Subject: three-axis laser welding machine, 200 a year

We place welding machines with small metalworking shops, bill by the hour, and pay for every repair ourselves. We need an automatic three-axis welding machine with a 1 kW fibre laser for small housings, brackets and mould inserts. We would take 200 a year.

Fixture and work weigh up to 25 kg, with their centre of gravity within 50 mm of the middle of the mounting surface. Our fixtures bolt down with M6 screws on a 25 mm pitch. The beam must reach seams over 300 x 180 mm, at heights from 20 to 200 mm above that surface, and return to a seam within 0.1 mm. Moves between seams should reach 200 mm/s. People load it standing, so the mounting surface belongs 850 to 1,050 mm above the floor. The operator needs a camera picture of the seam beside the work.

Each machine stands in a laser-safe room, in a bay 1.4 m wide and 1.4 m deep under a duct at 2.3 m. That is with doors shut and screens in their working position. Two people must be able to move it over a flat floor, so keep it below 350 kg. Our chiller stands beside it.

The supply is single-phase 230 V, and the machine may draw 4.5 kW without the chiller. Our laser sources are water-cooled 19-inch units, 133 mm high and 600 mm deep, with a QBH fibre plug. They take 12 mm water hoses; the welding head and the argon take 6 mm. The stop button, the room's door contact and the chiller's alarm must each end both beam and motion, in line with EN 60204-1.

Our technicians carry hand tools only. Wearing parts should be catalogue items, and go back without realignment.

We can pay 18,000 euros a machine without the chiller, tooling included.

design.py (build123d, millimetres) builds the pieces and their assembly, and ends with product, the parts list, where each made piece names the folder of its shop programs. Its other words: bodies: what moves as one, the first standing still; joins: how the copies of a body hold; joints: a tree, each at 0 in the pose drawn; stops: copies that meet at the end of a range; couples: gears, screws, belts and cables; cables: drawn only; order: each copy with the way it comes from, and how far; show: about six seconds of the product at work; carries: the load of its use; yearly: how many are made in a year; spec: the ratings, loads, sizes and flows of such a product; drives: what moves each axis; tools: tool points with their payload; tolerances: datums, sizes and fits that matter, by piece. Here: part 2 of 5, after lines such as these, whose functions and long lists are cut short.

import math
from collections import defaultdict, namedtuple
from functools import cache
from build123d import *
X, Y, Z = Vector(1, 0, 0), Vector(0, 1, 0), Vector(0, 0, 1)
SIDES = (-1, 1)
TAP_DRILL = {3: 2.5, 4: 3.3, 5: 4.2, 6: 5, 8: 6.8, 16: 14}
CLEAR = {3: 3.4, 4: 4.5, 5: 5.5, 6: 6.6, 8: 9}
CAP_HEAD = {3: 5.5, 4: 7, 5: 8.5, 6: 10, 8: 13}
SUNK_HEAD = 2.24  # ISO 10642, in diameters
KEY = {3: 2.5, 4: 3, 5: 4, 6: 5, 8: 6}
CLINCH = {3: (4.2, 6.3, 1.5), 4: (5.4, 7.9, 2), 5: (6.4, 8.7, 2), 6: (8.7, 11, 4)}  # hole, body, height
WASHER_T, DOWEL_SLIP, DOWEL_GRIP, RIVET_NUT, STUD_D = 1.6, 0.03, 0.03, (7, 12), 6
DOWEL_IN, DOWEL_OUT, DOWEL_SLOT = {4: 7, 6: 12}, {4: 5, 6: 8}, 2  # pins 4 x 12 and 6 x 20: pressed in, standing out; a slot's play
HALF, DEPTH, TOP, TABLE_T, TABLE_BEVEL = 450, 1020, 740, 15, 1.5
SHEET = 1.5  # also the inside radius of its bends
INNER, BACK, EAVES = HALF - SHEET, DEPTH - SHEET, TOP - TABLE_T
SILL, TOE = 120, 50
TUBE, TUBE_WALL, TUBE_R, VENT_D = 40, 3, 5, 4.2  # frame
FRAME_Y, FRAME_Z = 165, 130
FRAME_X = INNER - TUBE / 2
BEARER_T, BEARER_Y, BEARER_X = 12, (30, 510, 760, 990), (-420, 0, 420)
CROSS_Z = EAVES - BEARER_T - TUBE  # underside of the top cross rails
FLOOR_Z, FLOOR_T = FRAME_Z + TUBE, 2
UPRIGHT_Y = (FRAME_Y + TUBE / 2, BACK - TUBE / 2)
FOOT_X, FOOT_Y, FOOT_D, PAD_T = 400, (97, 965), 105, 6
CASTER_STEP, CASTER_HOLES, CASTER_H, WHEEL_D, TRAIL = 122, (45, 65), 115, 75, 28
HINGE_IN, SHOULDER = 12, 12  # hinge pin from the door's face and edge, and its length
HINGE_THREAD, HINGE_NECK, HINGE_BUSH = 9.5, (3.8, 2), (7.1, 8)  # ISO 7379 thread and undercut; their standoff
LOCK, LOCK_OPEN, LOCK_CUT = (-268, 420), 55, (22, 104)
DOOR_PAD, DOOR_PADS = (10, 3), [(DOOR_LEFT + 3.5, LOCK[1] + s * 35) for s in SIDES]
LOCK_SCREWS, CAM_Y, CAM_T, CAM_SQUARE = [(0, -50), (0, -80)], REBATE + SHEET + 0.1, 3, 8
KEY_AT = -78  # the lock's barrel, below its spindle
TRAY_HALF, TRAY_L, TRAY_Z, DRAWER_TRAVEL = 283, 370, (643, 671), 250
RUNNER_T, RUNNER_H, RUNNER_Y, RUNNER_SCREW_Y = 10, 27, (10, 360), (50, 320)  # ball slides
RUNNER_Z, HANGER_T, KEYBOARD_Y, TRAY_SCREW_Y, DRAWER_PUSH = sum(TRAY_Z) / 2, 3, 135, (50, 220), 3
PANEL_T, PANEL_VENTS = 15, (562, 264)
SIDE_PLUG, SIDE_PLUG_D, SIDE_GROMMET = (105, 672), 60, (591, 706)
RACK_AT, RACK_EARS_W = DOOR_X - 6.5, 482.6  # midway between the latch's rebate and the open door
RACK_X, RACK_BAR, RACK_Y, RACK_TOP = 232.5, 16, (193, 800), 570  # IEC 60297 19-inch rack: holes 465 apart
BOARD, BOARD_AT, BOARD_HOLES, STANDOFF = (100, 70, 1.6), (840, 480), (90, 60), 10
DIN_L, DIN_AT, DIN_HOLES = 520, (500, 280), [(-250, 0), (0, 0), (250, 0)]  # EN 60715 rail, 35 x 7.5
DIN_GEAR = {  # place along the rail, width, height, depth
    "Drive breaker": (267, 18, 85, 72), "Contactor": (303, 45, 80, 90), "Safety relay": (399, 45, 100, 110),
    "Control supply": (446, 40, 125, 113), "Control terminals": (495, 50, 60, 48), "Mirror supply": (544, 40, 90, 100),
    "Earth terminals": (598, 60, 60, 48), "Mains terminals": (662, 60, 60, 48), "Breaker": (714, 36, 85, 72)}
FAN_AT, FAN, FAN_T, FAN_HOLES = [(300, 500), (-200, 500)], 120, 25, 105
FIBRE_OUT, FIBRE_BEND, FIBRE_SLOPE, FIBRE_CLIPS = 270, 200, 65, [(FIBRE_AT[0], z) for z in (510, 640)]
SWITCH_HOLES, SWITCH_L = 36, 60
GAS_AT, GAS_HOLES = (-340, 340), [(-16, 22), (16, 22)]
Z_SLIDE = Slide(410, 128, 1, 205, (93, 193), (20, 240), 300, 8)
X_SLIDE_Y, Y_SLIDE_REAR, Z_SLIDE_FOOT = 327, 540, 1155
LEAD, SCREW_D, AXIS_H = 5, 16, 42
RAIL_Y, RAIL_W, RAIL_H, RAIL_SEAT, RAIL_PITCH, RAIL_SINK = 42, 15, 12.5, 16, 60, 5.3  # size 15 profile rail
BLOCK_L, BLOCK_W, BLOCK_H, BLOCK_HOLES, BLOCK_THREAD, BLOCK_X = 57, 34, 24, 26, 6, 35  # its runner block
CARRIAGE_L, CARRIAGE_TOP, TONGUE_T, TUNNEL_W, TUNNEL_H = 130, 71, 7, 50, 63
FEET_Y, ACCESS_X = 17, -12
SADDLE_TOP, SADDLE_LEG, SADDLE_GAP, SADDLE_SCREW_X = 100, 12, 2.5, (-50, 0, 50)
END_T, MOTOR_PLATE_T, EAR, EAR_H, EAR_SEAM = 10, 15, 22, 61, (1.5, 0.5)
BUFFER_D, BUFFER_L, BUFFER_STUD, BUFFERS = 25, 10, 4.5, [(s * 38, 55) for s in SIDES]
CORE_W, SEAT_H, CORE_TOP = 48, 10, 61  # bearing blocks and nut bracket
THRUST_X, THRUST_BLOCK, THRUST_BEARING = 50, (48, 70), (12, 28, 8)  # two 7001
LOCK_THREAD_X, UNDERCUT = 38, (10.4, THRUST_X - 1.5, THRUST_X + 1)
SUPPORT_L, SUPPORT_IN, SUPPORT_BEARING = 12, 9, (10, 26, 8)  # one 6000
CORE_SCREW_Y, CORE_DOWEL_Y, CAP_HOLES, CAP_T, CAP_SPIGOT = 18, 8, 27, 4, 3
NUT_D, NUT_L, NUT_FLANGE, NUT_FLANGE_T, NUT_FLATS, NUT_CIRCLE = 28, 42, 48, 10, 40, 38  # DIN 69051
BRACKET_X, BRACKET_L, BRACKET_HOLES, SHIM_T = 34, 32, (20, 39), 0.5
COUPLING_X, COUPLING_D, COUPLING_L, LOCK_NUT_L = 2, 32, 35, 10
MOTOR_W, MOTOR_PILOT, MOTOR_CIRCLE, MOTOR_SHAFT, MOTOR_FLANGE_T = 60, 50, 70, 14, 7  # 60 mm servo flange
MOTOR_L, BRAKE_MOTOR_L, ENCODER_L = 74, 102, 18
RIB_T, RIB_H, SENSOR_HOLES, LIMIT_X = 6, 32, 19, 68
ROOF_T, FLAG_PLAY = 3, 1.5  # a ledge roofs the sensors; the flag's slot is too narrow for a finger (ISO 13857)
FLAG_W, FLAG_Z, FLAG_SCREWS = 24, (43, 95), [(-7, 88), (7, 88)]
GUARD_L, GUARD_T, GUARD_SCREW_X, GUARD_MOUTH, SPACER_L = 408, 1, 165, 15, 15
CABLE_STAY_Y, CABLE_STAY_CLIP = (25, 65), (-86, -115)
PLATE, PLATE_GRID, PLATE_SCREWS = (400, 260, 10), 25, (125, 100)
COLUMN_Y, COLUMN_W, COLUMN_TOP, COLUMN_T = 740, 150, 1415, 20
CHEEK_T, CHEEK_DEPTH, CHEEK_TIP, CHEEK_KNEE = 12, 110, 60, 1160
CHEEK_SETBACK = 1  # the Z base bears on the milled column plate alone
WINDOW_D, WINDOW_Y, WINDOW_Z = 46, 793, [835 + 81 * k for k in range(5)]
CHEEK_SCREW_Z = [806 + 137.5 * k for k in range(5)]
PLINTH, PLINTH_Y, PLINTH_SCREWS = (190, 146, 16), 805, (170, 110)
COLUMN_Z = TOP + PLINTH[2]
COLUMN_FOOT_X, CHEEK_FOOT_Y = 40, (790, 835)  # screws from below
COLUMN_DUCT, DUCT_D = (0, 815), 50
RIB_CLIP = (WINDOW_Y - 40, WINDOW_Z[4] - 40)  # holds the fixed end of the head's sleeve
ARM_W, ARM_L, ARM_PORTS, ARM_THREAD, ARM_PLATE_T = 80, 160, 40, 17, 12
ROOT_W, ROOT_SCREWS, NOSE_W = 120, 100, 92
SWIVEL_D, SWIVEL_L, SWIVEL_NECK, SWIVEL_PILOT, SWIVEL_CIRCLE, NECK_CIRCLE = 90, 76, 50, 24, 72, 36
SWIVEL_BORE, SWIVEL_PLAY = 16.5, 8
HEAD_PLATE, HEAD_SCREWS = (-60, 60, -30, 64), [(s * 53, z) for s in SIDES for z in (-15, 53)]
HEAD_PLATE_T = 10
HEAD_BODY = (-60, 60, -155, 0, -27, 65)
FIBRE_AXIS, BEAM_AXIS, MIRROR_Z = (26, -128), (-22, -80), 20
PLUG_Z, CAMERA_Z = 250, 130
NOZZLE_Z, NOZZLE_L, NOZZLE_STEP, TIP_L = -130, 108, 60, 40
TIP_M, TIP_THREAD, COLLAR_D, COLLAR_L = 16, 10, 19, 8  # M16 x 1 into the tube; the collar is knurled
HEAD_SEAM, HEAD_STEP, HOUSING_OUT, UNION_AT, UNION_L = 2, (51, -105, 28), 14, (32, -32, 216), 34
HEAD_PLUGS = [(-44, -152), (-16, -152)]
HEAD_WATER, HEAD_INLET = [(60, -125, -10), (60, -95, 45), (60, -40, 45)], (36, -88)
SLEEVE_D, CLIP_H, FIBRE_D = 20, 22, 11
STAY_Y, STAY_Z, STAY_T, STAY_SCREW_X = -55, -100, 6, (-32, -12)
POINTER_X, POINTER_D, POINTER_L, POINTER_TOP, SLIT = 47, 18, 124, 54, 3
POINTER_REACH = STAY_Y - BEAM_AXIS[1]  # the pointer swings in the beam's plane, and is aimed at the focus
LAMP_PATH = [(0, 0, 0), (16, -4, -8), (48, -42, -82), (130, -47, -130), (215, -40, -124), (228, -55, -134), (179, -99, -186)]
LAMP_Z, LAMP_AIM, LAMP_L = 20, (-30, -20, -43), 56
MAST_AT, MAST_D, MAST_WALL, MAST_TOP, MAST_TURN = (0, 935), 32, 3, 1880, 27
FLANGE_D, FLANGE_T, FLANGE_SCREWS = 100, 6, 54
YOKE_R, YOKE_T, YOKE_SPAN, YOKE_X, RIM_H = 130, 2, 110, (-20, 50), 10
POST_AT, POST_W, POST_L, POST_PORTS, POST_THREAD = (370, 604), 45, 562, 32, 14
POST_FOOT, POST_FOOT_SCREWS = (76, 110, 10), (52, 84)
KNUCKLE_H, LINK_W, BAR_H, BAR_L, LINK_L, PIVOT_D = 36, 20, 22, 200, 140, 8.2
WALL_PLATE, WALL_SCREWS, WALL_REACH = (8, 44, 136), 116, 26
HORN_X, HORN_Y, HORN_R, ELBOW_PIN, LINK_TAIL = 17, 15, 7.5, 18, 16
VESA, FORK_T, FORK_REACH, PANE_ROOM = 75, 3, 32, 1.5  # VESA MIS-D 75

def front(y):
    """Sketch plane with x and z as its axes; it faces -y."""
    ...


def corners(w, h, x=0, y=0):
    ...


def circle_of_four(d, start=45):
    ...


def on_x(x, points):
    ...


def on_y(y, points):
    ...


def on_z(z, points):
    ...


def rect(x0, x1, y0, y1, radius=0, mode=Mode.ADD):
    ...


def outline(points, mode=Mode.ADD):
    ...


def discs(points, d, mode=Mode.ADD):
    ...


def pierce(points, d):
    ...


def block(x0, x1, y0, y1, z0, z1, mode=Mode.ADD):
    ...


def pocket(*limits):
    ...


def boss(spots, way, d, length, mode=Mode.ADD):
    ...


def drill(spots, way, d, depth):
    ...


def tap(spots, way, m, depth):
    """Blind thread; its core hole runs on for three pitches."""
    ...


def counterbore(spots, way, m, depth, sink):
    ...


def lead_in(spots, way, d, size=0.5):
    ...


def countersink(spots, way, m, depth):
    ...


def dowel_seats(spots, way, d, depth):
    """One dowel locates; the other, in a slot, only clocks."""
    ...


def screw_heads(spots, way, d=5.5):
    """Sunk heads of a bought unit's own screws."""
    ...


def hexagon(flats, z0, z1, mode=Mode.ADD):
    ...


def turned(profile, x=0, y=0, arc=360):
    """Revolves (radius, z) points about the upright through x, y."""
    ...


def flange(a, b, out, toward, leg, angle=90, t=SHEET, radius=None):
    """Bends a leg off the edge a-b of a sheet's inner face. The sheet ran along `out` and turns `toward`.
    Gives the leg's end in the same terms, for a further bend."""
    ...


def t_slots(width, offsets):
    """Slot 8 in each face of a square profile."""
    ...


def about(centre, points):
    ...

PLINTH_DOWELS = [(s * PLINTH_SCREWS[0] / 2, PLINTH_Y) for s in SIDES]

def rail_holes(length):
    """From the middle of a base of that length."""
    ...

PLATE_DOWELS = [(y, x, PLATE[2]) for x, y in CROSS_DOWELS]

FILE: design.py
def make_bearing_cap():
    """Its spigot clamps the outer rings; the flange stays 1 clear of the block."""
    with BuildPart() as cap:
        with BuildSketch(Plane.XY.offset(CAP_SPIGOT)):
            RectangleRounded(CAP_HOLES + 9, CAP_HOLES + 9, 4)
            pierce(corners(CAP_HOLES, CAP_HOLES), CLEAR[3])
        extrude(amount=CAP_T)
        boss([(0, 0, 0)], Z, THRUST_BEARING[1] - 0.2, CAP_SPIGOT)
        drill([(0, 0, 0)], Z, 23, CAP_T + CAP_SPIGOT)
    return cap.part


def make_nut_bracket():
    mouth = [(-BRACKET_L / 2, 0, AXIS_H)]
    with BuildPart() as bracket:
        block(-BRACKET_L / 2, BRACKET_L / 2, -CORE_W / 2, CORE_W / 2, AXIS_H - NUT_FLATS / 2, TUNNEL_H - SHIM_T)
        drill(mouth, X, NUT_D, BRACKET_L)
        lead_in(mouth, X, NUT_D)
        tap(on_x(-BRACKET_L / 2, about((0, AXIS_H), circle_of_four(NUT_CIRCLE))), X, 5, 12)
        tap(on_z(TUNNEL_H - SHIM_T, corners(*BRACKET_HOLES)), -Z, 4, 9)
    return bracket.part


def make_nut_shim():
    """Sets the nut's height. The gap is gauged beside the thrust block, and filled from foils in steps of 0.02."""
    with BuildPart() as shim:
        with BuildSketch():
            RectangleRounded(BRACKET_L, CORE_W, 1)
            pierce(corners(*BRACKET_HOLES), CLEAR[4])
        extrude(amount=-SHIM_T)
    return shim.part


def make_sensor_flag():
    with BuildPart() as flag:
        with BuildSketch(front(0)):
            rect(-FLAG_W / 2, FLAG_W / 2, *FLAG_Z, 2)
            pierce(FLAG_SCREWS, CLEAR[3])
        extrude(amount=-SHEET)
    return flag.part


def make_sensor_cover():
    """A pan whose inner face is y = 0; the flag runs past its short upper lip, and the leads leave under its end."""
    fold, web = 2 * GUARD_T, RIB_T + SPACER_L
    half, low, high = GUARD_L / 2 - fold, 2 + fold, EAR_H - fold
    with BuildPart() as cover:
        with BuildSketch(front(0)):
            rect(-half, half, low, high)
            pierce([(s * GUARD_SCREW_X, RIB_H) for s in SIDES], CLEAR[3])
        extrude(amount=-GUARD_T)
        flange((-half, 0, high), (half, 0, high), Z, -Y, web - SADDLE_LEG - SHEET - FLAG_PLAY - GUARD_T, t=GUARD_T)
        flange((-half, 0, low), (half, 0, low), -Z, -Y, web - fold, t=GUARD_T)
        for s in SIDES:
            flange((s * half, 0, GUARD_MOUTH), (s * half, 0, high - 1), X * s, -Y, web - fold, t=GUARD_T)
        pocket(-GUARD_L, GUARD_L, 1 - SPACER_L, -web, RIB_H - 6, RIB_H + 6)
    return cover.part


CABLE_STAY_SCREWS = [(-MOTOR_PLATE_T / 2, -y) for y in CABLE_STAY_Y]


def make_cable_stay():
    """Holds the Y slide's sleeve, so that the X travel doesn't pull at the motor's plugs."""
    x, y = CABLE_STAY_CLIP
    with BuildPart() as stay:
        with BuildSketch() as flat:
            outline([(-1, 8 - CABLE_STAY_Y[0]), (-MOTOR_PLATE_T, 8 - CABLE_STAY_Y[0]), (x - 10, y + 8), (x - 10, y - 10),
                     (x + 8, y - 10), (-1, -8 - CABLE_STAY_Y[1])])
            fillet(flat.vertices(), 3)
            pierce(CABLE_STAY_SCREWS, CLEAR[4])
            pierce([CABLE_STAY_CLIP], 6)
        extrude(amount=STAY_T)
    return stay.part


def make_work_plate():
    with BuildPart() as plate:
        with BuildSketch():
            RectangleRounded(*PLATE[:2], 2)
            with GridLocations(PLATE_GRID, PLATE_GRID, 15, 10):  # M6 for the fixtures
                Circle(3, mode=Mode.SUBTRACT)
        extrude(amount=PLATE[2])
        countersink(on_z(PLATE[2], corners(*PLATE_SCREWS)), -Z, 6, PLATE[2])
        dowel_seats(PLATE_DOWELS, -Z, 6, PLATE[2])
    return plate.part


# ---------------------------------------------------------------- Column, arm and nozzle

def make_column_foot():
    x = (COLUMN_W - CHEEK_T) / 2
    with BuildPart() as foot:
        with BuildSketch():
            with Locations((0, PLINTH_Y)):
                RectangleRounded(*PLINTH[:2], 3)
            with Locations(PLINTH_DOWELS[0]):  # one dowel locates, the other only clocks
                SlotOverall(8, 6 + DOWEL_SLIP, mode=Mode.SUBTRACT)
        extrude(amount=PLINTH[2])
        drill(on_z(0, corners(*PLINTH_SCREWS, y=PLINTH_Y)), Z, CLEAR[8], PLINTH[2])
        drill(on_z(0, PLINTH_DOWELS[1:]), Z, 6 + DOWEL_SLIP, PLINTH[2])
        drill(on_z(0, [COLUMN_DUCT]), Z, DUCT_D, PLINTH[2])
        counterbore([(s * COLUMN_FOOT_X, COLUMN_Y + COLUMN_T / 2, 0) for s in SIDES], Z, 8, PLINTH[2], 9)
        counterbore([(s * x, y, 0) for s in SIDES for y in CHEEK_FOOT_Y], Z, 6, PLINTH[2], 7)
    return foot.part


def make_column_plate():
    half = COLUMN_W / 2 - CHEEK_T
    with BuildPart() as plate:
        block(-half, half, 0, COLUMN_T, 0, COLUMN_TOP - COLUMN_Z)
        drill([(s * FEET_Y, 0, Z_SLIDE_FOOT + z - COLUMN_Z) for z in Z_SLIDE.feet for s in SIDES], Y, 6, COLUMN_T)
        drill([(0, 0, Z_SLIDE_FOOT + z - COLUMN_Z) for z in Z_SLIDE.pins], Y, 6 - DOWEL_GRIP, COLUMN_T)
        tap([(s * COLUMN_FOOT_X, COLUMN_T / 2, 0) for s in SIDES], Z, 8, 15)
        for s in SIDES:
            tap([(s * half, COLUMN_T / 2, z - COLUMN_Z) for z in CHEEK_SCREW_Z], X * -s, 6, 10)
    return plate.part


def make_right_rib():
    height = COLUMN_TOP - COLUMN_Z
    with BuildPart() as rib:
        with BuildSketch(Plane.YZ):
            outline([(CHEEK_SETBACK, 0), (CHEEK_DEPTH, 0), (CHEEK_DEPTH, CHEEK_KNEE - COLUMN_Z), (CHEEK_TIP, height),
                     (CHEEK_SETBACK, height)])
            pierce([(WINDOW_Y - COLUMN_Y, z - COLUMN_Z) for z in WINDOW_Z], WINDOW_D)
        extrude(amount=CHEEK_T)
        countersink([(CHEEK_T, COLUMN_T / 2, z - COLUMN_Z) for z in CHEEK_SCREW_Z], -X, 6, CHEEK_T)
        tap([(CHEEK_T / 2, y - COLUMN_Y, 0) for y in CHEEK_FOOT_Y], Z, 6, 13)
    return rib.part


def make_left_rib():
    right = make_right_rib()
    with BuildPart() as rib:
        mirror(right, Plane.YZ)
        drill([(0, RIB_CLIP[0] - COLUMN_Y, RIB_CLIP[1] - COLUMN_Z)], -X, 6, CHEEK_T)
    return rib.part


# The arm's pieces are built along z, which points from the saddle to the head; y is up.

def make_arm_root_plate():
    with BuildPart() as plate:
        with BuildSketch():
            RectangleRounded(ROOT_W, ROOT_W, 4)
        extrude(amount=ARM_PLATE_T)
        counterbore(on_z(ARM_PLATE_T, corners(ROOT_SCREWS, ROOT_SCREWS)), -Z, 6, ARM_PLATE_T, 6)
        counterbore(on_z(0, corners(ARM_PORTS, ARM_PORTS)), Z, 6, ARM_PLATE_T, 6.5)
    return plate.part


def arm_section():
    slots = t_slots(ARM_W, (-ARM_PORTS / 2, ARM_PORTS / 2))
    with BuildSketch() as section:
        RectangleRounded(ARM_W, ARM_W, 4)
        add(slots, mode=Mode.SUBTRACT)
        RectangleRounded(32, 32, 3, mode=Mode.SUBTRACT)
        for turn in (0, 90):
            RectangleRounded(ARM_W - 8, 14, 2, rotation=turn, mode=Mode.SUBTRACT)
        pierce(corners(ARM_PORTS, ARM_PORTS), TAP_DRILL[6])
    return section.sketch


def make_head_arm():
    section = arm_section()
    with BuildPart() as arm:
        extrude(section, ARM_L)
        drill(on_z(0, corners(ARM_PORTS, ARM_PORTS)), Z, 6, ARM_THREAD)
        drill(on_z(ARM_L, corners(ARM_PORTS, ARM_PORTS)), -Z, 6, ARM_THREAD)
    return arm.part


def make_arm_nose_plate():
    with BuildPart() as plate:
        with BuildSketch():
            RectangleRounded(NOSE_W, NOSE_W, 8)
            pierce([(0, 0)], SWIVEL_PILOT)
            pierce(circle_of_four(SWIVEL_CIRCLE, 0), 6)
        extrude(amount=ARM_PLATE_T)
        lead_in([(0, 0, ARM_PLATE_T)], -Z, SWIVEL_PILOT)
        counterbore(on_z(ARM_PLATE_T, corners(ARM_PORTS, ARM_PORTS)), -Z, 6, ARM_PLATE_T, 6.5)
        for s in SIDES:  # for the sleeve's clip and the lamp
            tap([(s * NOSE_W / 2, LAMP_Z, ARM_PLATE_T / 2)], X * -s, 6, 11)
    return plate.part


PILOT_R, RIM_R, NECK_R = SWIVEL_PILOT / 2 - 0.04, SWIVEL_D / 2, SWIVEL_NECK / 2
SWIVEL_OUTSIDE = [(PILOT_R - 0.5, -4), (PILOT_R, -3.5), (PILOT_R, 0), (RIM_R - 1, 0), (RIM_R, 1), (RIM_R, ARM_PLATE_T - 3),
                  (RIM_R - 1, ARM_PLATE_T - 2), (NECK_R + 2, ARM_PLATE_T - 2), (NECK_R, ARM_PLATE_T), (NECK_R, SWIVEL_L - 0.5),
                  (NECK_R - 0.5, SWIVEL_L)]


def make_head_swivel():
    """Arc slots let the beam be set square to the plate before the four screws are tightened."""
    with BuildPart() as swivel:
        turned(SWIVEL_OUTSIDE + [(SWIVEL_BORE / 2, SWIVEL_L), (SWIVEL_BORE / 2, SWIVEL_OUTSIDE[0][1])])
        with BuildSketch():
            for k in range(4):
                with BuildLine(mode=Mode.PRIVATE):
                    path = CenterArc((0, 0), SWIVEL_CIRCLE / 2, 90 * k - SWIVEL_PLAY, 2 * SWIVEL_PLAY)
                SlotArc(path, CLEAR[6])
        extrude(amount=ARM_PLATE_T, both=True, mode=Mode.SUBTRACT)
        tap(on_z(SWIVEL_L, circle_of_four(NECK_CIRCLE)), -Z, 5, 10)
    return swivel.part


def make_head_plate():
    with BuildPart() as plate:
        with BuildSketch():
            rect(*HEAD_PLATE, 4)
            pierce(HEAD_SCREWS, CLEAR[5])
        extrude(amount=HEAD_PLATE_T)
        counterbore(on_z(HEAD_PLATE_T, circle_of_four(NECK_CIRCLE)), -Z, 5, HEAD_PLATE_T, 6)
    return plate.part


# Half outlines (radius, z) from the upper end down; z = 0 is the shoulder that seats.
NOZZLE_OUTSIDE = [(14, 10), (15, 9), (15, 3), (13.9, 3), (13.9, 0), (17.5, 0), (18, -0.5), (18, 2 - NOZZLE_STEP),
                  (14, -NOZZLE_STEP - 2), (10, -NOZZLE_L)]  # M30 x 1.5 into the head
TIP_OUTSIDE = [(TIP_M / 2 - 0.7, TIP_THREAD), (TIP_M / 2, TIP_THREAD - 0.7), (TIP_M / 2, 2), (TIP_M / 2 - 0.7, 2), (TIP_M / 2 - 0.7, 0),
               (COLLAR_D / 2, 0), (COLLAR_D / 2, -COLLAR_L), (5, -TIP_L)]
NOZZLE_BORE, NOZZLE_THROAT, NOZZLE_TAPPED = 18, TIP_M - 1, TIP_THREAD + 2 - NOZZLE_L
# Diameter and lower end of each step. They pass the head's full 26 mm beam at a wobble 5 wide
TIP_BORES = [(12, -14), (10, -32), (8, -TIP_L)]


def drilled_steps(steps):
    """Half outline of a stepped bore, from its lower end up; each step ends in the drill's cone."""
    points = []
    for (wide, z), (narrow, _) in zip(steps, steps[1:]):
        points += [(wide / 2, z), (narrow / 2, z - (wide - narrow) / 2 / math.tan(math.radians(59)))]
    return [(steps[-1][0] / 2, steps[-1][1])] + points[::-1]


def make_nozzle_tube():
    bore = drilled_steps([(NOZZLE_BORE, -NOZZLE_STEP), (NOZZLE_THROAT, NOZZLE_TAPPED)])
    with BuildPart() as tube:
        turned(NOZZLE_OUTSIDE + [(TIP_M / 2, -NOZZLE_L), (TIP_M / 2, NOZZLE_TAPPED), *bore, (NOZZLE_BORE / 2, NOZZLE_OUTSIDE[0][1])])
    return tube.part


def make_nozzle_tip():
    with BuildPart() as tip:
        turned(TIP_OUTSIDE + drilled_steps(TIP_BORES) + [(TIP_BORES[0][0] / 2, TIP_THREAD)])
    return tip.part


def make_pointer_stay():
    with BuildPart() as stay:
        with BuildSketch(front(0)):
            rect(STAY_SCREW_X[0] - 8, POINTER_X + 8, -7, 7, 4)
            pierce([(x, 0) for x in (*STAY_SCREW_X, POINTER_X)], CLEAR[4])
        extrude(amount=-STAY_T)
    return stay.part


PINCH_Y = -POINTER_REACH - POINTER_D / 2 - 5


def make_pointer_clamp():
    """Slit collar; the screw that holds it to the stay is also its pivot."""
    half = POINTER_D / 2 + 3
    with BuildPart() as clamp:
        with BuildSketch():
            rect(-half, half, PINCH_Y - 6, 0, 2)
            pierce([(0, -POINTER_REACH)], POINTER_D)
            rect(-SLIT / 2, SLIT / 2, PINCH_Y - 6, -POINTER_REACH, mode=Mode.SUBTRACT)
        extrude(amount=5, both=True)
        tap([(0, 0, 0)], -Y, 4, 8)
        drill([(half, PINCH_Y, 0)], -X, CLEAR[4], half)
        drill([(-half, PINCH_Y, 0)], X, 4, half)
    return clamp.part


# ---------------------------------------------------------------- Fibre mast and screen post

def make_mast():
    with BuildPart() as mast:
        with BuildSketch():
            Circle(MAST_D / 2)
            Circle(MAST_D / 2 - MAST_WALL, mode=Mode.SUBTRACT)
        extrude(amount=MAST_TOP - TOP - FLANGE_T)
    return mast.part


def make_mast_flange():
    with BuildPart() as plate:
        with BuildSketch():
            Circle(FLANGE_D / 2)
            pierce([(0, 0)], 20)
            pierce(corners(FLANGE_SCREWS, FLANGE_SCREWS), CLEAR[6])
        extrude(amount=FLANGE_T)
    return plate.part


def arc_band(inner, outer):
    with BuildSketch(Plane.YZ) as band:
        with BuildLine():
            arcs = CenterArc((0, 0), inner, 90 - YOKE_SPAN / 2, YOKE_SPAN), CenterArc((0, 0), outer, 90 - YOKE_SPAN / 2, YOKE_SPAN)
            for end in (0, 1):
                Line(arcs[0] @ end, arcs[1] @ end)
        make_face()
    return band.sketch


def make_fibre_yoke():
    """The rolled strip that the coil hangs over."""
    band = arc_band(YOKE_R, YOKE_R + YOKE_T)
    with BuildPart() as yoke:
        extrude(band, YOKE_X[1] - YOKE_X[0], dir=X)
    return yoke.part


def make_yoke_rim():
    band = arc_band(YOKE_R - 5, YOKE_R + RIM_H)
    with BuildPart() as rim:
        extrude(band, YOKE_T, dir=X)
        fillet(rim.edges().filter_by(Axis.X), 2)
    return rim.part


def post_section():
    slots = t_slots(POST_W, (0,))
    with BuildSketch() as section:
        RectangleRounded(POST_W, POST_W, 3)
        add(slots, mode=Mode.SUBTRACT)
        pierce([(0, 0)], 12)
        pierce(corners(POST_PORTS, POST_PORTS), TAP_DRILL[5])
    return section.sketch


def make_screen_post():
    section = post_section()
    with BuildPart() as post:
        extrude(section, POST_L)
        drill(on_z(0, corners(POST_PORTS, POST_PORTS)), Z, 5, POST_THREAD)
    return post.part


def make_post_foot():
    with BuildPart() as foot:
        with BuildSketch():
            RectangleRounded(*POST_FOOT[:2], 4)
        extrude(amount=POST_FOOT[2])
        countersink(on_z(POST_FOOT[2], corners(*POST_FOOT_SCREWS)), -Z, 6, POST_FOOT[2])
        counterbore(on_z(0, corners(POST_PORTS, POST_PORTS)), Z, 5, POST_FOOT[2], 6)
    return foot.part


def make_arm_bracket():
    (t, w, h), reach = WALL_PLATE, FORK_GAP + BAR_H
    with BuildPart() as bracket:
        block(0, t, -w / 2, w / 2, -h / 2, h / 2)
        with BuildSketch(Plane.YZ):
            Rectangle(w, 2 * reach)
            for s in SIDES:  # room for the bars' tails
                rect(-HORN_Y, HORN_Y, s * KNUCKLE_H / 2, s * h, HORN_R, Mode.SUBTRACT)
        extrude(amount=HORN_X)
        block(0, WALL_REACH + LINK_W / 2, -LINK_W / 2, LINK_W / 2, -KNUCKLE_H / 2, KNUCKLE_H / 2)
        drill([(WALL_REACH, 0, -KNUCKLE_H / 2)], Z, PIVOT_D, KNUCKLE_H)
        drill([(0, 0, s * WALL_SCREWS / 2) for s in SIDES], X, CLEAR[6], t)
    return bracket.part


def link(length, height, tail=LINK_W / 2, pin=None):
    with BuildPart() as bar:
        with BuildSketch():
            rect(-tail, length + LINK_W / 2, -LINK_W / 2, LINK_W / 2)
            pierce([(0, 0), (length, 0)], PIVOT_D)
        extrude(amount=height / 2, both=True)
        if pin:
            drill([(length - pin, 0, height / 2)], -Z, 6 - DOWEL_GRIP, DOWEL_IN[6] + 1)
    return bar.part


def make_arm_bar():
    return link(BAR_L, BAR_H, pin=ELBOW_PIN)


def make_arm_link():
    return link(LINK_L, KNUCKLE_H, LINK_TAIL)


FORK_GAP = KNUCKLE_H / 2 + WASHER_T


def make_screen_fork():
    """VESA plate on y = 0, with two lugs bent back round the arm's link."""
    half, lug, root = VESA / 2 + 10, 16, FORK_GAP - FORK_T
    with BuildPart() as fork:
        with BuildSketch(front(0)):
            RectangleRounded(2 * half, 2 * half, 6)
            pierce(corners(VESA, VESA), CLEAR[4])
            for s in SIDES:
                rect(-lug, lug, s * root, s * half, mode=Mode.SUBTRACT)
                for k in SIDES:
                    rect(k * lug, k * (lug + 4), s * (root - 2), s * half, mode=Mode.SUBTRACT)
        extrude(amount=-FORK_T)
        for s in SIDES:
            flange((-lug, FORK_T, s * root), (lug, FORK_T, s * root), Z * s, Y, FORK_REACH + 12 - 2 * FORK_T, t=FORK_T)
        drill([(0, FORK_REACH, -half)], Z, PIVOT_D + 0.3, 2 * half)
    return fork.part


def make_relay_board():
    with BuildPart() as board:
        with BuildSketch():
            Rectangle(*BOARD[:2])
            pierce(corners(*BOARD_HOLES), 3.2)
        extrude(amount=BOARD[2])
    return board.part


# ---------------------------------------------------------------- Standard parts

def shank(m, length):
    return [(0, -length), (m / 2 - 0.4, -length), (m / 2, 0.4 - length)]


def make_cap_screw(m, length):
    with BuildPart() as screw:
        turned(shank(m, length) + [(m / 2, 0), (CAP_HEAD[m] / 2, 0), (CAP_HEAD[m] / 2, m), (0, m)])
        hexagon(KEY[m], 0.45 * m, m, Mode.SUBTRACT)
    return screw.part


def make_button_screw(m, length):
    r, h = min(0.95 * m, 5.25), 0.55 * m
    with BuildPart() as screw:
        turned(shank(m, length) + [(m / 2, 0), (r, 0), (r, 0.15 * h), (0.9 * r, 0.4 * h), (0.55 * r, h), (0, h)])
        hexagon(0.62 * m, 0.3 * h, h, Mode.SUBTRACT)
    return screw.part


def make_sunk_screw(m, length):
    r = SUNK_HEAD * m / 2
    with BuildPart() as screw:
        turned(shank(m, length) + [(m / 2, m / 2 - r), (r, 0), (0, 0)])
        hexagon(0.62 * m, -0.4 * m, 0, Mode.SUBTRACT)
    return screw.part


def make_shoulder_screw():
    d, neck = HINGE_NECK
    with BuildPart() as screw:
        turned(shank(5, HINGE_THREAD) + [(2.5, -neck), (d / 2, -neck), (d / 2, 0), (3, 0), (3, SHOULDER), (5, SHOULDER),
                                         (5, SHOULDER + 4.5), (0, SHOULDER + 4.5)])
        hexagon(3, SHOULDER + 2, SHOULDER + 4.5, Mode.SUBTRACT)
    return screw.part


def make_nut(m, flats, height):
    with BuildPart() as nut:
        hexagon(flats, 0, height)
        drill([(0, 0, 0)], Z, m, height)
    return nut.part


def make_ring(bore, outside, height):
    with BuildPart() as ring:
        turned([(bore / 2, 0), (outside / 2, 0), (outside / 2, height), (bore / 2, height)])
    return ring.part


def ball_track(r, width, half):
    return [(r, 0), (r, width / 2 - half), (r - 1, width / 2 - half), (r - 1, width / 2 + half), (r, width / 2 + half), (r, width)]


def make_inner_ring(bore, outside, width):
    return make_round(*ball_track(bore / 2 + 2.55, width, 1.54), (bore / 2, width), (bore / 2, 0))


def make_outer_ring(bore, outside, width):
    return make_round(*ball_track(bore / 2 + 2.6, width, 1.5), (outside / 2, width), (outside / 2, 0))


def make_locknut(m, flats, body, height):
    with BuildPart() as nut:
        hexagon(flats, 0, body)
        boss([(0, 0, 0)], Z, flats - 1, height)
        drill([(0, 0, 0)], Z, m, height)
    return nut.part


def make_spacer(m, flats, length):
    with BuildPart() as spacer:
        hexagon(flats, 0, length)
        boss([(0, 0, 0)], -Z, m, BUFFER_STUD)
        drill([(0, 0, length)], -Z, m, 6)
    return spacer.part


def make_round(*profile):
    with BuildPart() as part:
        turned(list(profile))
    return part.part


def make_clinch_nut(m):
    hole, body, height = CLINCH[m]
    return make_round((m / 2, -0.9), (hole / 2, -0.9), (hole / 2, 0), (body / 2, 0), (body / 2, height), (m / 2, height))


def make_rivet_nut():
    d, length = RIVET_NUT
    return make_round((2.5, 0), (d / 2, 0), (d / 2, -length), (2.5, -length))


def make_dowel(d, length):
    return make_round((0, 0), (0.4 * d, 0), (d / 2, d / 10), (d / 2, length - d / 10), (0.4 * d, length), (0, length))


def make_e_clip():
    with BuildPart() as clip:
        turned([(3.5, 0), (7, 0), (7, 0.9), (3.5, 0.9)])
        pocket(0, 7, -2.9, 2.9, 0, 0.9)
    return clip.part


def make_t_nut():
    with BuildPart() as nut:
        with BuildSketch(Plane.XZ):
            outline([(-8, 0), (-8, -3.5), (-5, -6.5), (5, -6.5), (8, -3.5), (8, 0)])
        extrude(amount=10, both=True)
        drill([(0, 0, 0)], -Z, 6, 7)
    return nut.part


def make_grommet(hole, wall, bore):
    r = hole / 2
    return make_round((bore / 2, 3), (r + 2, 3), (r + 4, 0), (r, 0), (r, -wall), (r + 1, -wall), (r, -wall - 3), (bore / 2, -wall - 3))


FIBRE_WAY = Y.rotate(Axis.X, FIBRE_SLOPE)


def make_fibre_grommet():
    """Its y is down; the fibre passes its membrane aslant."""
    slant = Vector(0, -FIBRE_WAY.Z, FIBRE_WAY.Y)
    rim = make_grommet(DUCT_D, SHEET, DUCT_D - 6)
    with BuildPart() as grommet:
        add(rim)
        boss([(0, 0, 0)], -Z, DUCT_D, SHEET)
        drill([slant * -30 - Z * SHEET / 2], slant, FIBRE_D, 60)
    return grommet.part


def make_blanking_plug():
    r = SIDE_PLUG_D / 2
    return make_round((0, 3), (r + 5, 3), (r + 7.5, 0), (r, 0), (r, -SHEET), (r + 0.5, -SHEET),
                      (r - 0.5, -7), (r - 1.5, -7), (r - 1.5, 1), (0, 1))


def make_door_pad():
    d, height = DOOR_PAD
    return make_round((0, 0), (d / 2, 0), (d / 2, -height), (0, -height))


def make_clip(bore):
    with BuildPart() as clip:
        boss([(0, 0, 0)], -Z, 6, 9)
        boss([(0, 0, 0)], Z, 11, CLIP_H)
        boss([(-6, 0, CLIP_H)], X, bore + 5, 12)
        drill([(-6, 0, CLIP_H)], X, bore, 12)
    return clip.part


def make_cable_tie():
    with BuildPart() as tie:
        boss([(0, 0, -2.4)], Z, SLEEVE_D + 2.6, 4.8)
        block(0, SLEEVE_D / 2 + 6, -3.5, 3.5, -3.5, 3.5)
        drill([(0, 0, -4)], Z, SLEEVE_D, 8)
    return tie.part


def make_hose_union():
    half = [(2, 1), (3, 1), (3, UNION_L / 2), (5.5, UNION_L / 2), (5.5, 15), (4.5, 15), (4.5, 14), (6, 14), (6, 3), (5, 2)]
    return make_round(*half, *[(r, -z) for r, z in half[::-1]])


def make_post_cap():
    with BuildPart() as cap:
        with BuildSketch():
            RectangleRounded(POST_W, POST_W, 3)
        extrude(amount=4)
        boss([(0, 0, 0)], -Z, 12.08, 10)  # its crush ribs stand 0.3 prouder before it is driven in
    return cap.part


# ---------------------------------------------------------------- Bought for the slides

def make_rail(slide):
    with BuildPart() as rail:
        with BuildSketch(Plane.YZ):
            rect(-RAIL_W / 2, RAIL_W / 2, 0, RAIL_H)
            pierce([(s * RAIL_W / 2, 8) for s in SIDES], 4)
        extrude(amount=slide.length / 2 - 5, both=True)
        counterbore([(x, 0, RAIL_H) for x in rail_holes(slide.length)], -Z, 4, RAIL_H, RAIL_SINK)
    return rail.part


def make_runner_block():
    with BuildPart() as runner:
        with BuildSketch(Plane.YZ):
            rect(-BLOCK_W / 2, BLOCK_W / 2, 4.5, BLOCK_H)
            rect(-RAIL_W / 2 - 0.04, RAIL_W / 2 + 0.04, 0, RAIL_H + 0.04, mode=Mode.SUBTRACT)
            discs([(s * RAIL_W / 2, 8) for s in SIDES], 3.92)
        extrude(amount=BLOCK_L / 2, both=True)
        drill(on_z(BLOCK_H, corners(BLOCK_HOLES, BLOCK_HOLES)), -Z, 4, BLOCK_THREAD)
    return runner.part


def make_ball_screw(slide):
    """Along z, which is the slide's x; both ends come machined."""
    shoulder, seat = THRUST_X + 2 * THRUST_BEARING[2], slide.length - SUPPORT_IN - SUPPORT_BEARING[2] / 2
    groove = seat + SUPPORT_BEARING[2]
    steps = [(10, 22, LOCK_THREAD_X), (12, LOCK_THREAD_X, UNDERCUT[1]), UNDERCUT, (12, UNDERCUT[2], shoulder),
             (SCREW_D, shoulder, seat - 2), (14, seat - 2, seat), (10, seat, groove),
             (7, groove, groove + 0.95), (10, groove + 0.95, groove + 3)]
    return make_round((0, steps[0][1]), *[(d / 2, z) for d, *ends in steps for z in ends], (0, steps[-1][2]))


def make_ball_nut():
    with BuildPart() as nut:
        with BuildSketch():
            Circle(NUT_FLANGE / 2)
            Rectangle(NUT_FLANGE, NUT_FLATS, mode=Mode.INTERSECT)
            pierce(circle_of_four(NUT_CIRCLE), CLEAR[5])
        extrude(amount=-NUT_FLANGE_T)
        boss([(0, 0, 0)], Z, NUT_D - 0.04, NUT_L - NUT_FLANGE_T)
        drill([(0, 0, -NUT_FLANGE_T)], Z, SCREW_D + 0.1, NUT_L)
    return nut.part


def make_lock_nut():
    with BuildPart() as nut:
        hexagon(17, 2, LOCK_NUT_L)
        boss([(0, 0, 0)], Z, 16, 2)
        drill([(0, 0, 0)], Z, 12, LOCK_NUT_L)
    return nut.part


def make_coupling():
    r, shaft = COUPLING_D / 2, MOTOR_SHAFT / 2
    with BuildPart() as coupling:
        turned([(shaft, 0), (r, 0), (r, 14), (r - 2, 14), (r - 2, 21), (r, 21), (r, COUPLING_L), (5, COUPLING_L), (5, 17), (shaft, 17)])
        for z in (0, COUPLING_L - 11):  # slits of the clamp hubs
            pocket(0, r, -0.6, 0.6, z, z + 11)
    return coupling.part


def make_motor(length):
    """Flange face on z = 0, shaft toward +z, power socket toward +x."""
    with BuildPart() as motor:
        with BuildSketch():
            RectangleRounded(MOTOR_W, MOTOR_W, 4)
            pierce(circle_of_four(MOTOR_CIRCLE), CLEAR[5])
        extrude(amount=-length)
        with BuildSketch(Plane.XY.offset(-MOTOR_FLANGE_T)):
            with Locations(*corners(MOTOR_W, MOTOR_W)):
                RectangleRounded(21, 21, 5)
        extrude(amount=-length, mode=Mode.SUBTRACT)
        boss([(0, 0, 0)], Z, MOTOR_PILOT - 0.03, 3)
        block(MOTOR_W / 2, MOTOR_W / 2 + 10, -8, 8, 4 - length, 20 - length)
        drill([(0, 0, 3)], -Z, MOTOR_SHAFT + 0.1, length + 3)
        drill([(0, 0, -15)], -Z, 31, 42)
        for way in (X, -Y):
            screw_heads([way * -MOTOR_W / 2 - Z * z for z in (28, 50)], way, 3.5)
    return motor.part


def make_rotor(length):
    r = MOTOR_SHAFT / 2
    return make_round((0, 30), (r - 0.5, 30), (r, 29.5), (r, -15.1), (15, -15.1), (15, -56.9), (r, -56.9), (r, 1 - length), (0, 1 - length))


def make_encoder():
    with BuildPart() as cap:
        with BuildSketch() as section:
            Rectangle(MOTOR_W, MOTOR_W)
            chamfer(section.vertices(), 18)
        extrude(amount=-ENCODER_L)
        chamfer(cap.faces().sort_by(Axis.Z)[0].edges(), 3)
        block(MOTOR_W / 2, MOTOR_W / 2 + 10, -7, 7, -13, -1)
    return cap.part


def make_buffer():
    r = BUFFER_D / 2
    return make_round((0, -BUFFER_STUD), (2, -BUFFER_STUD), (2, 0), (r, 0), (r - 1, BUFFER_L), (0, BUFFER_L))


def make_sensor():
    """Stands on y = 0; its slot opens upward."""
    with BuildPart() as sensor:
        block(-13, 13, 0, 3, -4, 4)
        block(-3.5, 3.5, 0, 13.4, -8, 18)
        pocket(-4, 4, 4.2, 9.2, 9, 18)
        drill([(s * SENSOR_HOLES / 2, 0, 0) for s in SIDES], Y, CLEAR[3], 3)
    return sensor.part


# ---------------------------------------------------------------- Bought for the cabinet

def make_foot():
    r = FOOT_D / 2
    return make_round((0, PAD_T), (r, PAD_T), (r, 14), (r - 6, 21), (30, 29), (14, 33), (14, 54), (8, 58),
                      (8, FRAME_Z + 25), (0, FRAME_Z + 25))


def make_caster_fork():
    """Plate on z = 0; the wheel trails toward -y."""
    axle = (-TRAIL, WHEEL_D / 2 - CASTER_H)
    with BuildPart() as fork:
        with BuildSketch(Plane.YZ):
            outline([(26, -16), (-26, -16), (axle[0] - 11, axle[1]), (axle[0] + 9, axle[1] - 6), (26, -34)])
            discs([axle], 22)
        extrude(amount=19, both=True)
        pocket(-16, 16, -80, 80, -20, -CASTER_H)
        boss([(-22, *axle)], X, 10, 44)
        boss([(0, 0, -8)], -Z, 58, 8)
    return fork.part

def make_caster_plate():
    with BuildPart() as plate:
        boss([(0, 0, 0)], -Z, 54, 8)
        with BuildSketch():
            RectangleRounded(CASTER_HOLES[0] + 20, CASTER_HOLES[1] + 20, 6)
            pierce(corners(*CASTER_HOLES), 7)
        extrude(amount=-3)
    return plate.part


def make_caster_wheel():
    with BuildPart() as wheel:
        Cylinder(WHEEL_D / 2, 28)
        fillet(wheel.edges().filter_by(GeomType.CIRCLE), 6)
        Cylinder(11, 31.6)
        Hole(5.05)
    return wheel.part


def make_lock_case():
    """The door's face is y = 0, the handle's spindle the y axis."""
    w, h = LOCK_CUT
    with BuildPart() as case:
        with BuildSketch(front(0)):
            with Locations((0, -44)):
                SlotOverall(122, 32, rotation=90)
        extrude(amount=9)
        chamfer(case.faces().sort_by(Axis.Y)[0].edges(), 2)
        with BuildSketch(front(0)):
            rect(0.2 - w / 2, w / 2 - 0.2, 8.8, 9.2 - h, 3)
        extrude(amount=-14)
        with BuildSketch(front(-9)):  # bed of the handle
            rect(-11, 11, -16, KEY_AT + 18, 2)
        extrude(amount=-2, mode=Mode.SUBTRACT)
        drill([(0, -9, 0)], Y, 12.1, 23)
        drill(on_y(14, LOCK_SCREWS), -Y, 4, 9)
    return case.part


def make_lock_barrel():
    """Its tapered shield lies on z = 0."""
    with BuildPart() as barrel:
        with BuildSketch() as shield:
            outline([(-10.5, 13), (10.5, 13), (7.5, -20), (-7.5, -20)])
            fillet(shield.vertices(), 3)
        extrude(amount=2)
        boss([(0, 0, 0)], Z, 15, 4)
        pocket(-1, 1, -4, 4, 0.5, 4)
    return barrel.part


def make_keys():
    with BuildPart() as keys:
        with BuildSketch(Plane.YZ):
            rect(-4, 4, 0.5, 10)
            rect(-78, -48, 16.5, 23.5, 2)
            discs([(0, 17), (-40, 20)], 21)
        extrude(amount=1, both=True)
        with Locations((0, -20, 20)):
            Torus(14, 1)
    return keys.part


def make_lock_strap():
    with BuildPart() as strap:
        block(-15, 15, SHEET, 16.2, -92, -38)
        pocket(-13, 13, 0, 14.2, -92, -38)
        drill(on_y(14, LOCK_SCREWS), Y, CLEAR[4], 3)
    return strap.part


def make_lock_handle():
    """Hanging down, it is locked."""
    with BuildPart() as handle:
        with BuildSketch(Plane.YZ):
            outline([(-9.1, 10), (-20, 10), (-50, -52), (-41, -57), (-14, -10), (-9.1, -10)])
        extrude(amount=10, both=True)
        fillet(handle.edges().filter_by(Axis.X), 2)
        boss([(0, -9.1, 0)], -Y, 26, 12)
        boss([(0, -10, 0)], Y, 12, CAM_Y + 10)
        boss([(0, 14.1, 0)], Y, 15, 2)
        block(-CAM_SQUARE / 2, CAM_SQUARE / 2, CAM_Y, CAM_Y + CAM_T - 0.3, -CAM_SQUARE / 2, CAM_SQUARE / 2)
        drill([(0, CAM_Y + CAM_T, 0)], -Y, 5, 12)
    return handle.part


def make_panel_lock():
    with BuildPart() as lock:
        turned([(0, 5), (9, 5), (11, 3), (11, 0), (8, 0), (8, -PANEL_T), (3, -PANEL_T), (3, -PANEL_T - 8), (0, -PANEL_T - 8)])
        pocket(-1, 1, -5, 5, 1, 5)
    return lock.part


def make_drawer_runner():
    """Fixed member, on x = 0; the lug at its mouth ends the travel."""
    with BuildPart() as runner:
        block(0, 1.5 - RUNNER_T, *RUNNER_Y, -RUNNER_H / 2, RUNNER_H / 2)
        pocket(-3, -7, *RUNNER_Y, -11, 11)
        pocket(-3, -RUNNER_T, *RUNNER_Y, -9, 9)
        block(-3, -4.5, RUNNER_Y[0], RUNNER_Y[0] + 10, 4, 8)
        drill([(0, y, 0) for y in RUNNER_SCREW_Y], -X, 4, 3)
    return runner.part


def make_drawer_slider():
    with BuildPart() as slider:
        block(-3.1, -6.9, *RUNNER_Y, -10.9, 10.9)
        block(-3.1, -RUNNER_T, *RUNNER_Y, -8.8, 8.8)
        pocket(-3, -4.7, RUNNER_Y[0], RUNNER_Y[0] + 10 + DRAWER_TRAVEL, 3.8, 8.2)
        pocket(-3, -4, *RUNNER_Y, -3, 3)
        drill([(0, y, 0) for y in TRAY_SCREW_Y], -X, 4, RUNNER_T)
    return slider.part


def make_keyboard():
    with BuildPart() as keyboard:
        with BuildSketch():
            RectangleRounded(440, 135, 6)
        extrude(amount=14)
        with Locations((0, 0, 16)), GridLocations(0, 20, 1, 6):
            Box(420, 17, 4)
    return keyboard.part


def make_bezel():
    """Body of a 22 mm panel switch; the panel's face is z = 0."""
    return make_round((0, 6), (11.5, 6), (11.5, 10), (14, 10), (15, 8), (15, 0), (11, 0), (11, -18), (10, -18), (10, -45), (0, -45))


def make_button_cap():
    return make_round((0, 6), (11.4, 6), (11.4, 12), (9, 13.5), (0, 14))


def make_stop_cap():
    return make_round((0, 6), (11, 6), (11, 17), (20, 18), (20, 26), (15, 30), (0, 31))


def make_main_switch():
    with BuildPart() as switch:
        block(-24, 24, -27, 27, 0, SWITCH_L)
        drill(on_z(0, corners(SWITCH_HOLES, SWITCH_HOLES)), Z, 4, 10)
        block(-3, 3, -3, 3, -16, 0)
    return switch.part


def make_switch_handle():
    with BuildPart() as handle:
        with BuildSketch():
            RectangleRounded(64, 64, 4)
            pierce(corners(SWITCH_HOLES, SWITCH_HOLES), CLEAR[4])
        extrude(amount=2.5)
        boss([(0, 0, 0)], Z, 40, 14)
        block(-5, 5, -19, 19, 14, 30)
        pocket(-3, 3, -3, 3, 0, 16)
    return handle.part


def make_fitting(thread, flats, bore, out, inside):
    """Gland, socket or union that goes through a panel."""
    with BuildPart() as fitting:
        hexagon(flats, 0, 5)
        boss([(0, 0, -inside)], Z, thread, inside + out)
        if bore:
            drill([(0, 0, -inside)], Z, bore, inside + out)
    return fitting.part


def make_fan():
    with BuildPart() as fan:
        with BuildSketch():
            RectangleRounded(FAN, FAN, 6)
            pierce([(0, 0)], FAN - 4)
            pierce(corners(FAN_HOLES, FAN_HOLES), 4.3)
            Circle(21)
            with PolarLocations(39, 7):
                Rectangle(40, 2)
        extrude(amount=FAN_T)
    return fan.part


def make_gas_valve():
    with BuildPart() as valve:
        block(-24, 24, -16, 30, 0, 34)
        block(-15, 15, 30, 66, 3, 31)
        boss([(0, 0, -16)], Z, 13, 64)
        drill([(0, 0, -16)], Z, 4, 64)
        drill(on_z(0, GAS_HOLES), Z, 4, 9)
    return valve.part


def make_rack_unit(size, ears):
    """19-inch case; the back of its ears is y = 0, its underside z = 0."""
    w, depth, h = size
    with BuildPart() as unit:
        block(-w / 2, w / 2, 0, depth, 0, h)
        block(-RACK_EARS_W / 2, RACK_EARS_W / 2, -3, 0, 0, h)
        drill([(s * RACK_X, 0, z) for s in SIDES for z in ears], -Y, 7.5, 3)
        for s in SIDES:
            block(s * 200, s * 210, -30, -3, 15, h - 15)
            pocket(s * 200, s * 210, -22, -3, 25, h - 25)
    return unit.part


def make_cased_unit(size, holes):
    """Electrical unit on a foot plate 2 thick."""
    w, h, depth = size
    x, y = (max(limit / 2, *(abs(p[k]) + 6 for p in holes)) for k, limit in enumerate((w, h)))
    with BuildPart() as unit:
        block(-x, x, -y, y, 0, 2)
        block(-w / 2, w / 2, -h / 2, h / 2, 0, depth)
        drill(on_z(0, holes), Z, 5, 2)
    return unit.part


def make_din_rail():
    half = [(13.5, 0), (13.5, 6.5), (17.5, 6.5), (17.5, 7.5), (12.5, 7.5), (12.5, 1)]
    with BuildPart() as rail:
        with BuildSketch(Plane.YZ):
            outline(half + [(-y, z) for y, z in half[::-1]])
        extrude(amount=DIN_L / 2, both=True)
        drill(on_z(0, DIN_HOLES), Z, 5, 1)
    return rail.part


def make_din_unit(name):
    _, w, h, depth = DIN_GEAR[name]
    with BuildPart() as unit:
        block(-w / 2, w / 2, -h / 2, h / 2, 4, depth - 12)
        block(-w / 2, w / 2, 12 - h / 2, h / 2 - 12, 4, depth)
        pocket(-w, w, -17.5, 17.5, 6.5, 7.5)
        pocket(-w, w, -16.8, 16.8, 0, 7.5)
    return unit.part


def make_screen_case(screen):
    """Its face is y = 0."""
    w, t, h = screen.size
    with BuildPart() as case:
        with BuildSketch(front(0)):
            RectangleRounded(w, h, 4)
        extrude(amount=-18)
        with BuildSketch(front(18)):
            RectangleRounded(w - 16, h - 16, 12)
        with BuildSketch(front(t)):
            RectangleRounded(0.7 * w, 0.7 * h, 12)
        loft()
        rim = screen.bezel - PANE_ROOM
        pocket(rim - w / 2, w / 2 - rim, 0, 4, rim - h / 2, h / 2 - rim)
        chamfer(case.faces().sort_by(Axis.Y)[0].edges(), 1.5)
        boss([(x, 0, (rim - h) / 2) for x in screen.keys], -Y, 6, 1)
        drill(on_y(t, corners(VESA, VESA)), -Y, 4, 9)
    return case.part


def make_screen_glass(screen):
    (w, _, h), rim = screen.size, screen.bezel
    with BuildPart() as glass:
        block(rim - w / 2, w / 2 - rim, 2, 4, rim - h / 2, h / 2 - rim)
    return glass.part


# ---------------------------------------------------------------- The bought welding head, module by module

CROSS_BEAM = Vector(BEAM_AXIS) - Vector(FIBRE_AXIS)
MIRROR_ROOM = Plane((*FIBRE_AXIS, MIRROR_Z), x_dir=CROSS_BEAM, z_dir=Z)  # x from the fold mirror to the combiner
MIRROR_W = 30


def make_head_body():
    x0, x1, y0, y1, z0, z1 = HEAD_BODY
    with BuildPart() as body:
        block(*HEAD_BODY)
        chamfer(body.edges().filter_by(Axis.Z).group_by(Axis.Y)[0], 4)
        with BuildSketch(Plane.YZ.offset(x0)):  # housing of the mirror's sockets, bevelled underneath
            outline([(y0 + 10, z1), (y0 - HOUSING_OUT, z1), (y0 - HOUSING_OUT, MIRROR_Z + 5), (y0, MIRROR_Z - 5), (y0 + 10, MIRROR_Z - 5)])
        extrude(amount=HEAD_SEAM - x0)
        step_x, step_y, step_z = HEAD_STEP
        pocket(step_x, x1, y0, step_y, step_z, z1)
        pocket(HEAD_SEAM, HEAD_SEAM + 1, y0, y0 + 1, z0, z1)  # seams between its blocks
        pocket(HEAD_SEAM, HEAD_SEAM + 3, y0, y0 + 4, step_z, z1)
        pocket(HEAD_SEAM, x1, y0, y0 + 1, step_z, step_z + 1)
        for x, inward in ((x0, X), (x1, -X)):  # side covers
            pocket(x - 1, x + 1, -21, -20, z0, z1)
            screw_heads(on_x(x, corners(112, 38, -86, 0)), inward)
        screw_heads([(FIBRE_AXIS[0], y0, (step_z + z1) / 2)], Y, 8)
        for x, y in HEAD_PLUGS:  # each with its coupling ring
            turned([(r, z1 + z) for r, z in ((0, 0), (8, 0), (8, 4), (10, 4), (10, 16), (8.5, 16), (8.5, 19), (9.5, 19), (9.5, 36),
                                             (6, 40), (0, 40))], x, y)
        boss(HEAD_WATER, X, 10, 12)
        boss([(*HEAD_INLET, z1)], Z, 10, 12)
        with Locations(MIRROR_ROOM), Locations((CROSS_BEAM.length / 2, 0, 0)):
            Box(CROSS_BEAM.length + 32, MIRROR_W, 36, mode=Mode.SUBTRACT)
        drill([(*BEAM_AXIS, MIRROR_Z)], -MIRROR_ROOM.y_dir, 22, MIRROR_W / 2 + 50)
        drill([(*FIBRE_AXIS, MIRROR_Z)], Z, 26, z1)
        drill([(*BEAM_AXIS, z0)], Z, 26, z1 - z0)
        drill(on_y(0, HEAD_SCREWS), -Y, 5, 12)
    return body.part


def make_mirror():
    with BuildPart() as glass:
        with Locations((0, -0.5, 0)):  # held by one edge
            Box(34, MIRROR_W - 1, 3, rotation=(0, 45, 0))
    return glass.part


def make_window_cell(width, height):
    """Square module with a seat for a glass 30 across."""
    with BuildPart() as cell:
        with BuildSketch() as section:
            Rectangle(width, width)
            chamfer(section.vertices(), 4)
            pierce([(0, 0)], 26)
        extrude(amount=height)
        drill([(0, 0, height)], -Z, 30, 5)
    return cell.part


def make_collimator_cell():
    """Turned to a waist between its two flanges."""
    square = make_window_cell(46, 48)
    with BuildPart() as cell:
        add(square)
        with BuildSketch(Plane.XY.offset(6)):
            Rectangle(50, 50)
            pierce([(0, 0)], 44)
        extrude(amount=22, mode=Mode.SUBTRACT)
    return cell.part


def make_window_drawer():
    square = make_window_cell(52, 12)
    with BuildPart() as tray:
        add(square)
        boss([(s * 16, -26, 6) for s in SIDES], -Y, 8, 6)  # thumb screws
    return tray.part


def make_focus_cell():
    """From the body's underside down to the window drawer."""
    with BuildPart() as cell:
        block(-23, 23, -23, 23, -30, 0)
        boss([(0, 0, 0)], -Z, 40, 62)
        block(-25, 25, -25, 25, -80, -62)
        pocket(-15, 15, -23, -21, -13, -7)  # grip of the lens's drawer
        screw_heads([(s * 18, -25, -71) for s in SIDES], Y, 4)
        drill([(0, 0, 0)], -Z, 26, 80)
        drill([(0, 0, 0)], -Z, 30, 16)
        drill([(x - BEAM_AXIS[0], 25, STAY_Z - HEAD_BODY[4]) for x in STAY_SCREW_X], -Y, 4, 9)
    return cell.part


def make_gas_ring():
    """The gas rises into a gallery, and sweeps over the window on its way into the nozzle."""
    with BuildPart() as ring:
        block(-25, 25, -25, 25, 0, 11)
        boss([(-25, 0, 5.5)], -X, 10, 10)
        drill([(0, 0, 0)], Z, 30, 11)
        drill([(-35, 0, 5.5)], X, 4, 17)
        drill([(-19, 0, 11)], -Z, 4, 7)
        drill([(0, 0, 11)], -Z, 43, 2)
    return ring.part


def make_lens():
    with BuildPart() as lens:
        with BuildSketch(Plane.XZ):
            with BuildLine():
                Polyline((0, 5), (0, 0), (15, 0), (15, 3))
                TangentArc((0, 5), (15, 3), tangent=(1, 0))
            make_face()
        revolve()
    return lens.part


def make_collimator():
    return make_round((13, 0), (23, 0), (23, 6), (20, 8), (20, 56), (15, 56), (15, 10), (13, 10))


def make_fibre_socket():
    with BuildPart() as socket:
        turned([(9, 0), (20, 0), (20, 5), (22, 5), (22, 14), (20, 14), (20, 20), (22, 20), (22, 33), (20, 35), (9, 35),
                (9, 18), (8.5, 18), (8.5, 15), (9, 15)])
        drill(on_z(5, circle_of_four(50, 22.5) + circle_of_four(50, 67.5)), Z, 9, 9)  # finger notches of the locking ring
    return socket.part


def make_fibre_plug():  # QBH
    with BuildPart() as plug:
        turned([(0, -40), (9, -40), (9, -30), (8.5, -30), (8.5, -27), (9, -27),
                (9, 44), (14, 48), (14, 58), (11.5, 62), (11.5, 146), (0, 146)])
        boss([(-20, 0, 53)], X, 8, 40)
    return plug.part


def make_camera_barrel():
    height = CAMERA_Z - HEAD_BODY[5]
    return make_round((12, 0), (17, 0), (17, 22), (19, 22), (19, 40), (17, 40), (17, height - 7), (22, height - 7), (22, height), (12, height))


def make_camera():
    with BuildPart() as camera:
        with BuildSketch():
            RectangleRounded(46, 46, 4)
        extrude(amount=38)
        with BuildSketch(Plane.XY.offset(34)):  # its lid
            RectangleRounded(48, 48, 5)
        extrude(amount=4)
        screw_heads(on_z(38, corners(36, 36)), -Z, 3.5)
        boss([(s * 10, 0, 38) for s in SIDES], Z, 11, 22)
    return camera.part


def make_gooseneck():
    with BuildPart() as neck:
        with BuildLine():
            path = Spline(*[Vector(p) + X * 8 for p in LAMP_PATH], tangents=(X, LAMP_AIM))
        with BuildSketch(Plane(path @ 0, z_dir=X)):
            Circle(4)
        sweep()
        boss([(0, 0, 0)], X, 12, 8)
        boss([(0, 0, 0)], -X, 6, 9)
    return neck.part


def make_lamp_head():
    return make_round((0, 0), (6, 0), (11, 12), (11, LAMP_L), (9, LAMP_L), (9, LAMP_L - 3), (0, LAMP_L - 3))


# ---------------------------------------------------------------- Where each copy sits, in the order of assembly

places, bodies, joins = defaultdict(list), defaultdict(list, cabinet=[]), []
HOME = (0, 0, 0)


def pose(origin, z, x=None):
    return Plane(origin, x_dir=x, z_dir=z).location


def join(how, firsts, seconds):
    """Pairs the two lists off; a single copy is joined to each of the others."""
    count = max(len(firsts), len(seconds))
    joins.extend([firsts[k * len(firsts) // count], seconds[k * len(seconds) // count], how] for k in range(count))


class Bench:
    """A run of assembly steps, with a frame of its own."""

    def __init__(self, frame=Location(), body="cabinet"):
        self.frame, self.body, self.steps = frame, body, []

    def point(self, *xyz):
        return (self.frame * Pos(*xyz)).position

    def way(self, direction):
        return self.point(*direction) - self.point(*HOME)

    def copies(self, piece, spots, body=None):
        first = len(places[piece])
        places[piece] += [self.frame * (spot if isinstance(spot, Location) else Pos(*spot)) for spot in spots]
        names = [f"{piece}-{k + 1}" for k in range(first, len(places[piece]))]
        bodies[body or self.body] += names
        return names

    def step(self, names, come, travel):
        self.steps.append({"put": names, "from": self.way(come), "travel": travel} if self.steps else {"put": names})
        return names

    def put(self, piece, spots=(HOME,), come=Z, travel=100, body=None):
        return self.step(self.copies(piece, spots, body), come, travel)

    def insert(self, piece, points, head, body=None, travel=40):
        """Round parts whose z axis points back the way they come."""
        return self.put(piece, [pose(p, head) for p in points], head, travel, body)

    def then(self, *moves):
        """The way out of the last step goes on round a corner."""
        step = self.steps[-1]
        step["path"] = [step.pop("from") * step.pop("travel"), *map(self.way, moves)]

    def stud(self, panel, at, way, eye="Earth lug"):
        """A flush stud through a panel's outer face at `at`, with an eye and a nut on it; gives the eye's place."""
        join("press", self.put("Panel stud", [pose(at, way)], -way), panel)
        self.insert(eye, [way * SHEET + at], way)
        self.insert("Nut M6", [way * (SHEET + 1) + at], way)
        return self.point(*(way * SHEET + at))

    def take(self, name, other, come, travel):
        self.steps.append({"group": name, "steps": other.steps})
        self.step(["@" + name], come, travel)


shop = Bench()
lugs = {}

# Frame and skin: MIG welds on the tubes, TIG stitches on the sheet
along, across = (lambda x, z: pose((x, FRAME_Y, z), Y, -X)), (lambda x, y, z: pose((x, y, z), X, Y))
sills = shop.put("Side rail", [along(s * FRAME_X, FRAME_Z + TUBE / 2) for s in SIDES])
joists = shop.put("Bottom cross rail", [across(TUBE / 2 - FRAME_X, y, FRAME_Z + TUBE / 2) for y in (*UPRIGHT_Y, RACK_Y[1])])
corner_places = [Pos(s * FOOT_X, y, SILL) * Rot(0, 0, turn) for s in SIDES for y, turn in zip(FOOT_Y, (0, 180))]
join("weld", shop.put("Corner plate", corner_places, -Z), sills)
floor = shop.put("Floor", [(0, 0, FLOOR_Z)])
join("weld", floor, joists)
rack_places = [(RACK_AT + s * RACK_X, y, 0) for s in SIDES for y in RACK_Y]
join("weld", shop.put("Rack post", rack_places), floor)
uprights = [shop.put(piece, [(s * FRAME_X, y, FLOOR_Z) for s in SIDES]) for piece, y in zip(("Front upright", "Rear upright"), UPRIGHT_Y)]
eaves = shop.put("Side rail", [along(s * FRAME_X, CROSS_Z - TUBE / 2) for s in SIDES])
beams = shop.put("Top cross rail", [across(-INNER, y, CROSS_Z + TUBE / 2) for y in (UPRIGHT_Y[0], *BEARER_Y[1:3], UPRIGHT_Y[1])])
for pair in uprights:
    join("weld", pair, sills)
    join("weld", pair, eaves)
for rails, members in ((sills, joists), (eaves, beams)):
    for rail in rails:
        join("weld", members, [rail])
join("weld", shop.put("Table bearer", [(0, y, EAVES - BEARER_T) for y in BEARER_Y[1:]]), beams[1:])
for hanger in shop.put("Drawer hanger", [(s * (TRAY_HALF + RUNNER_T + HANGER_T / 2), 0, 0) for s in SIDES], -Y, 600):
    join("weld", [hanger], beams[:2])
skins = []
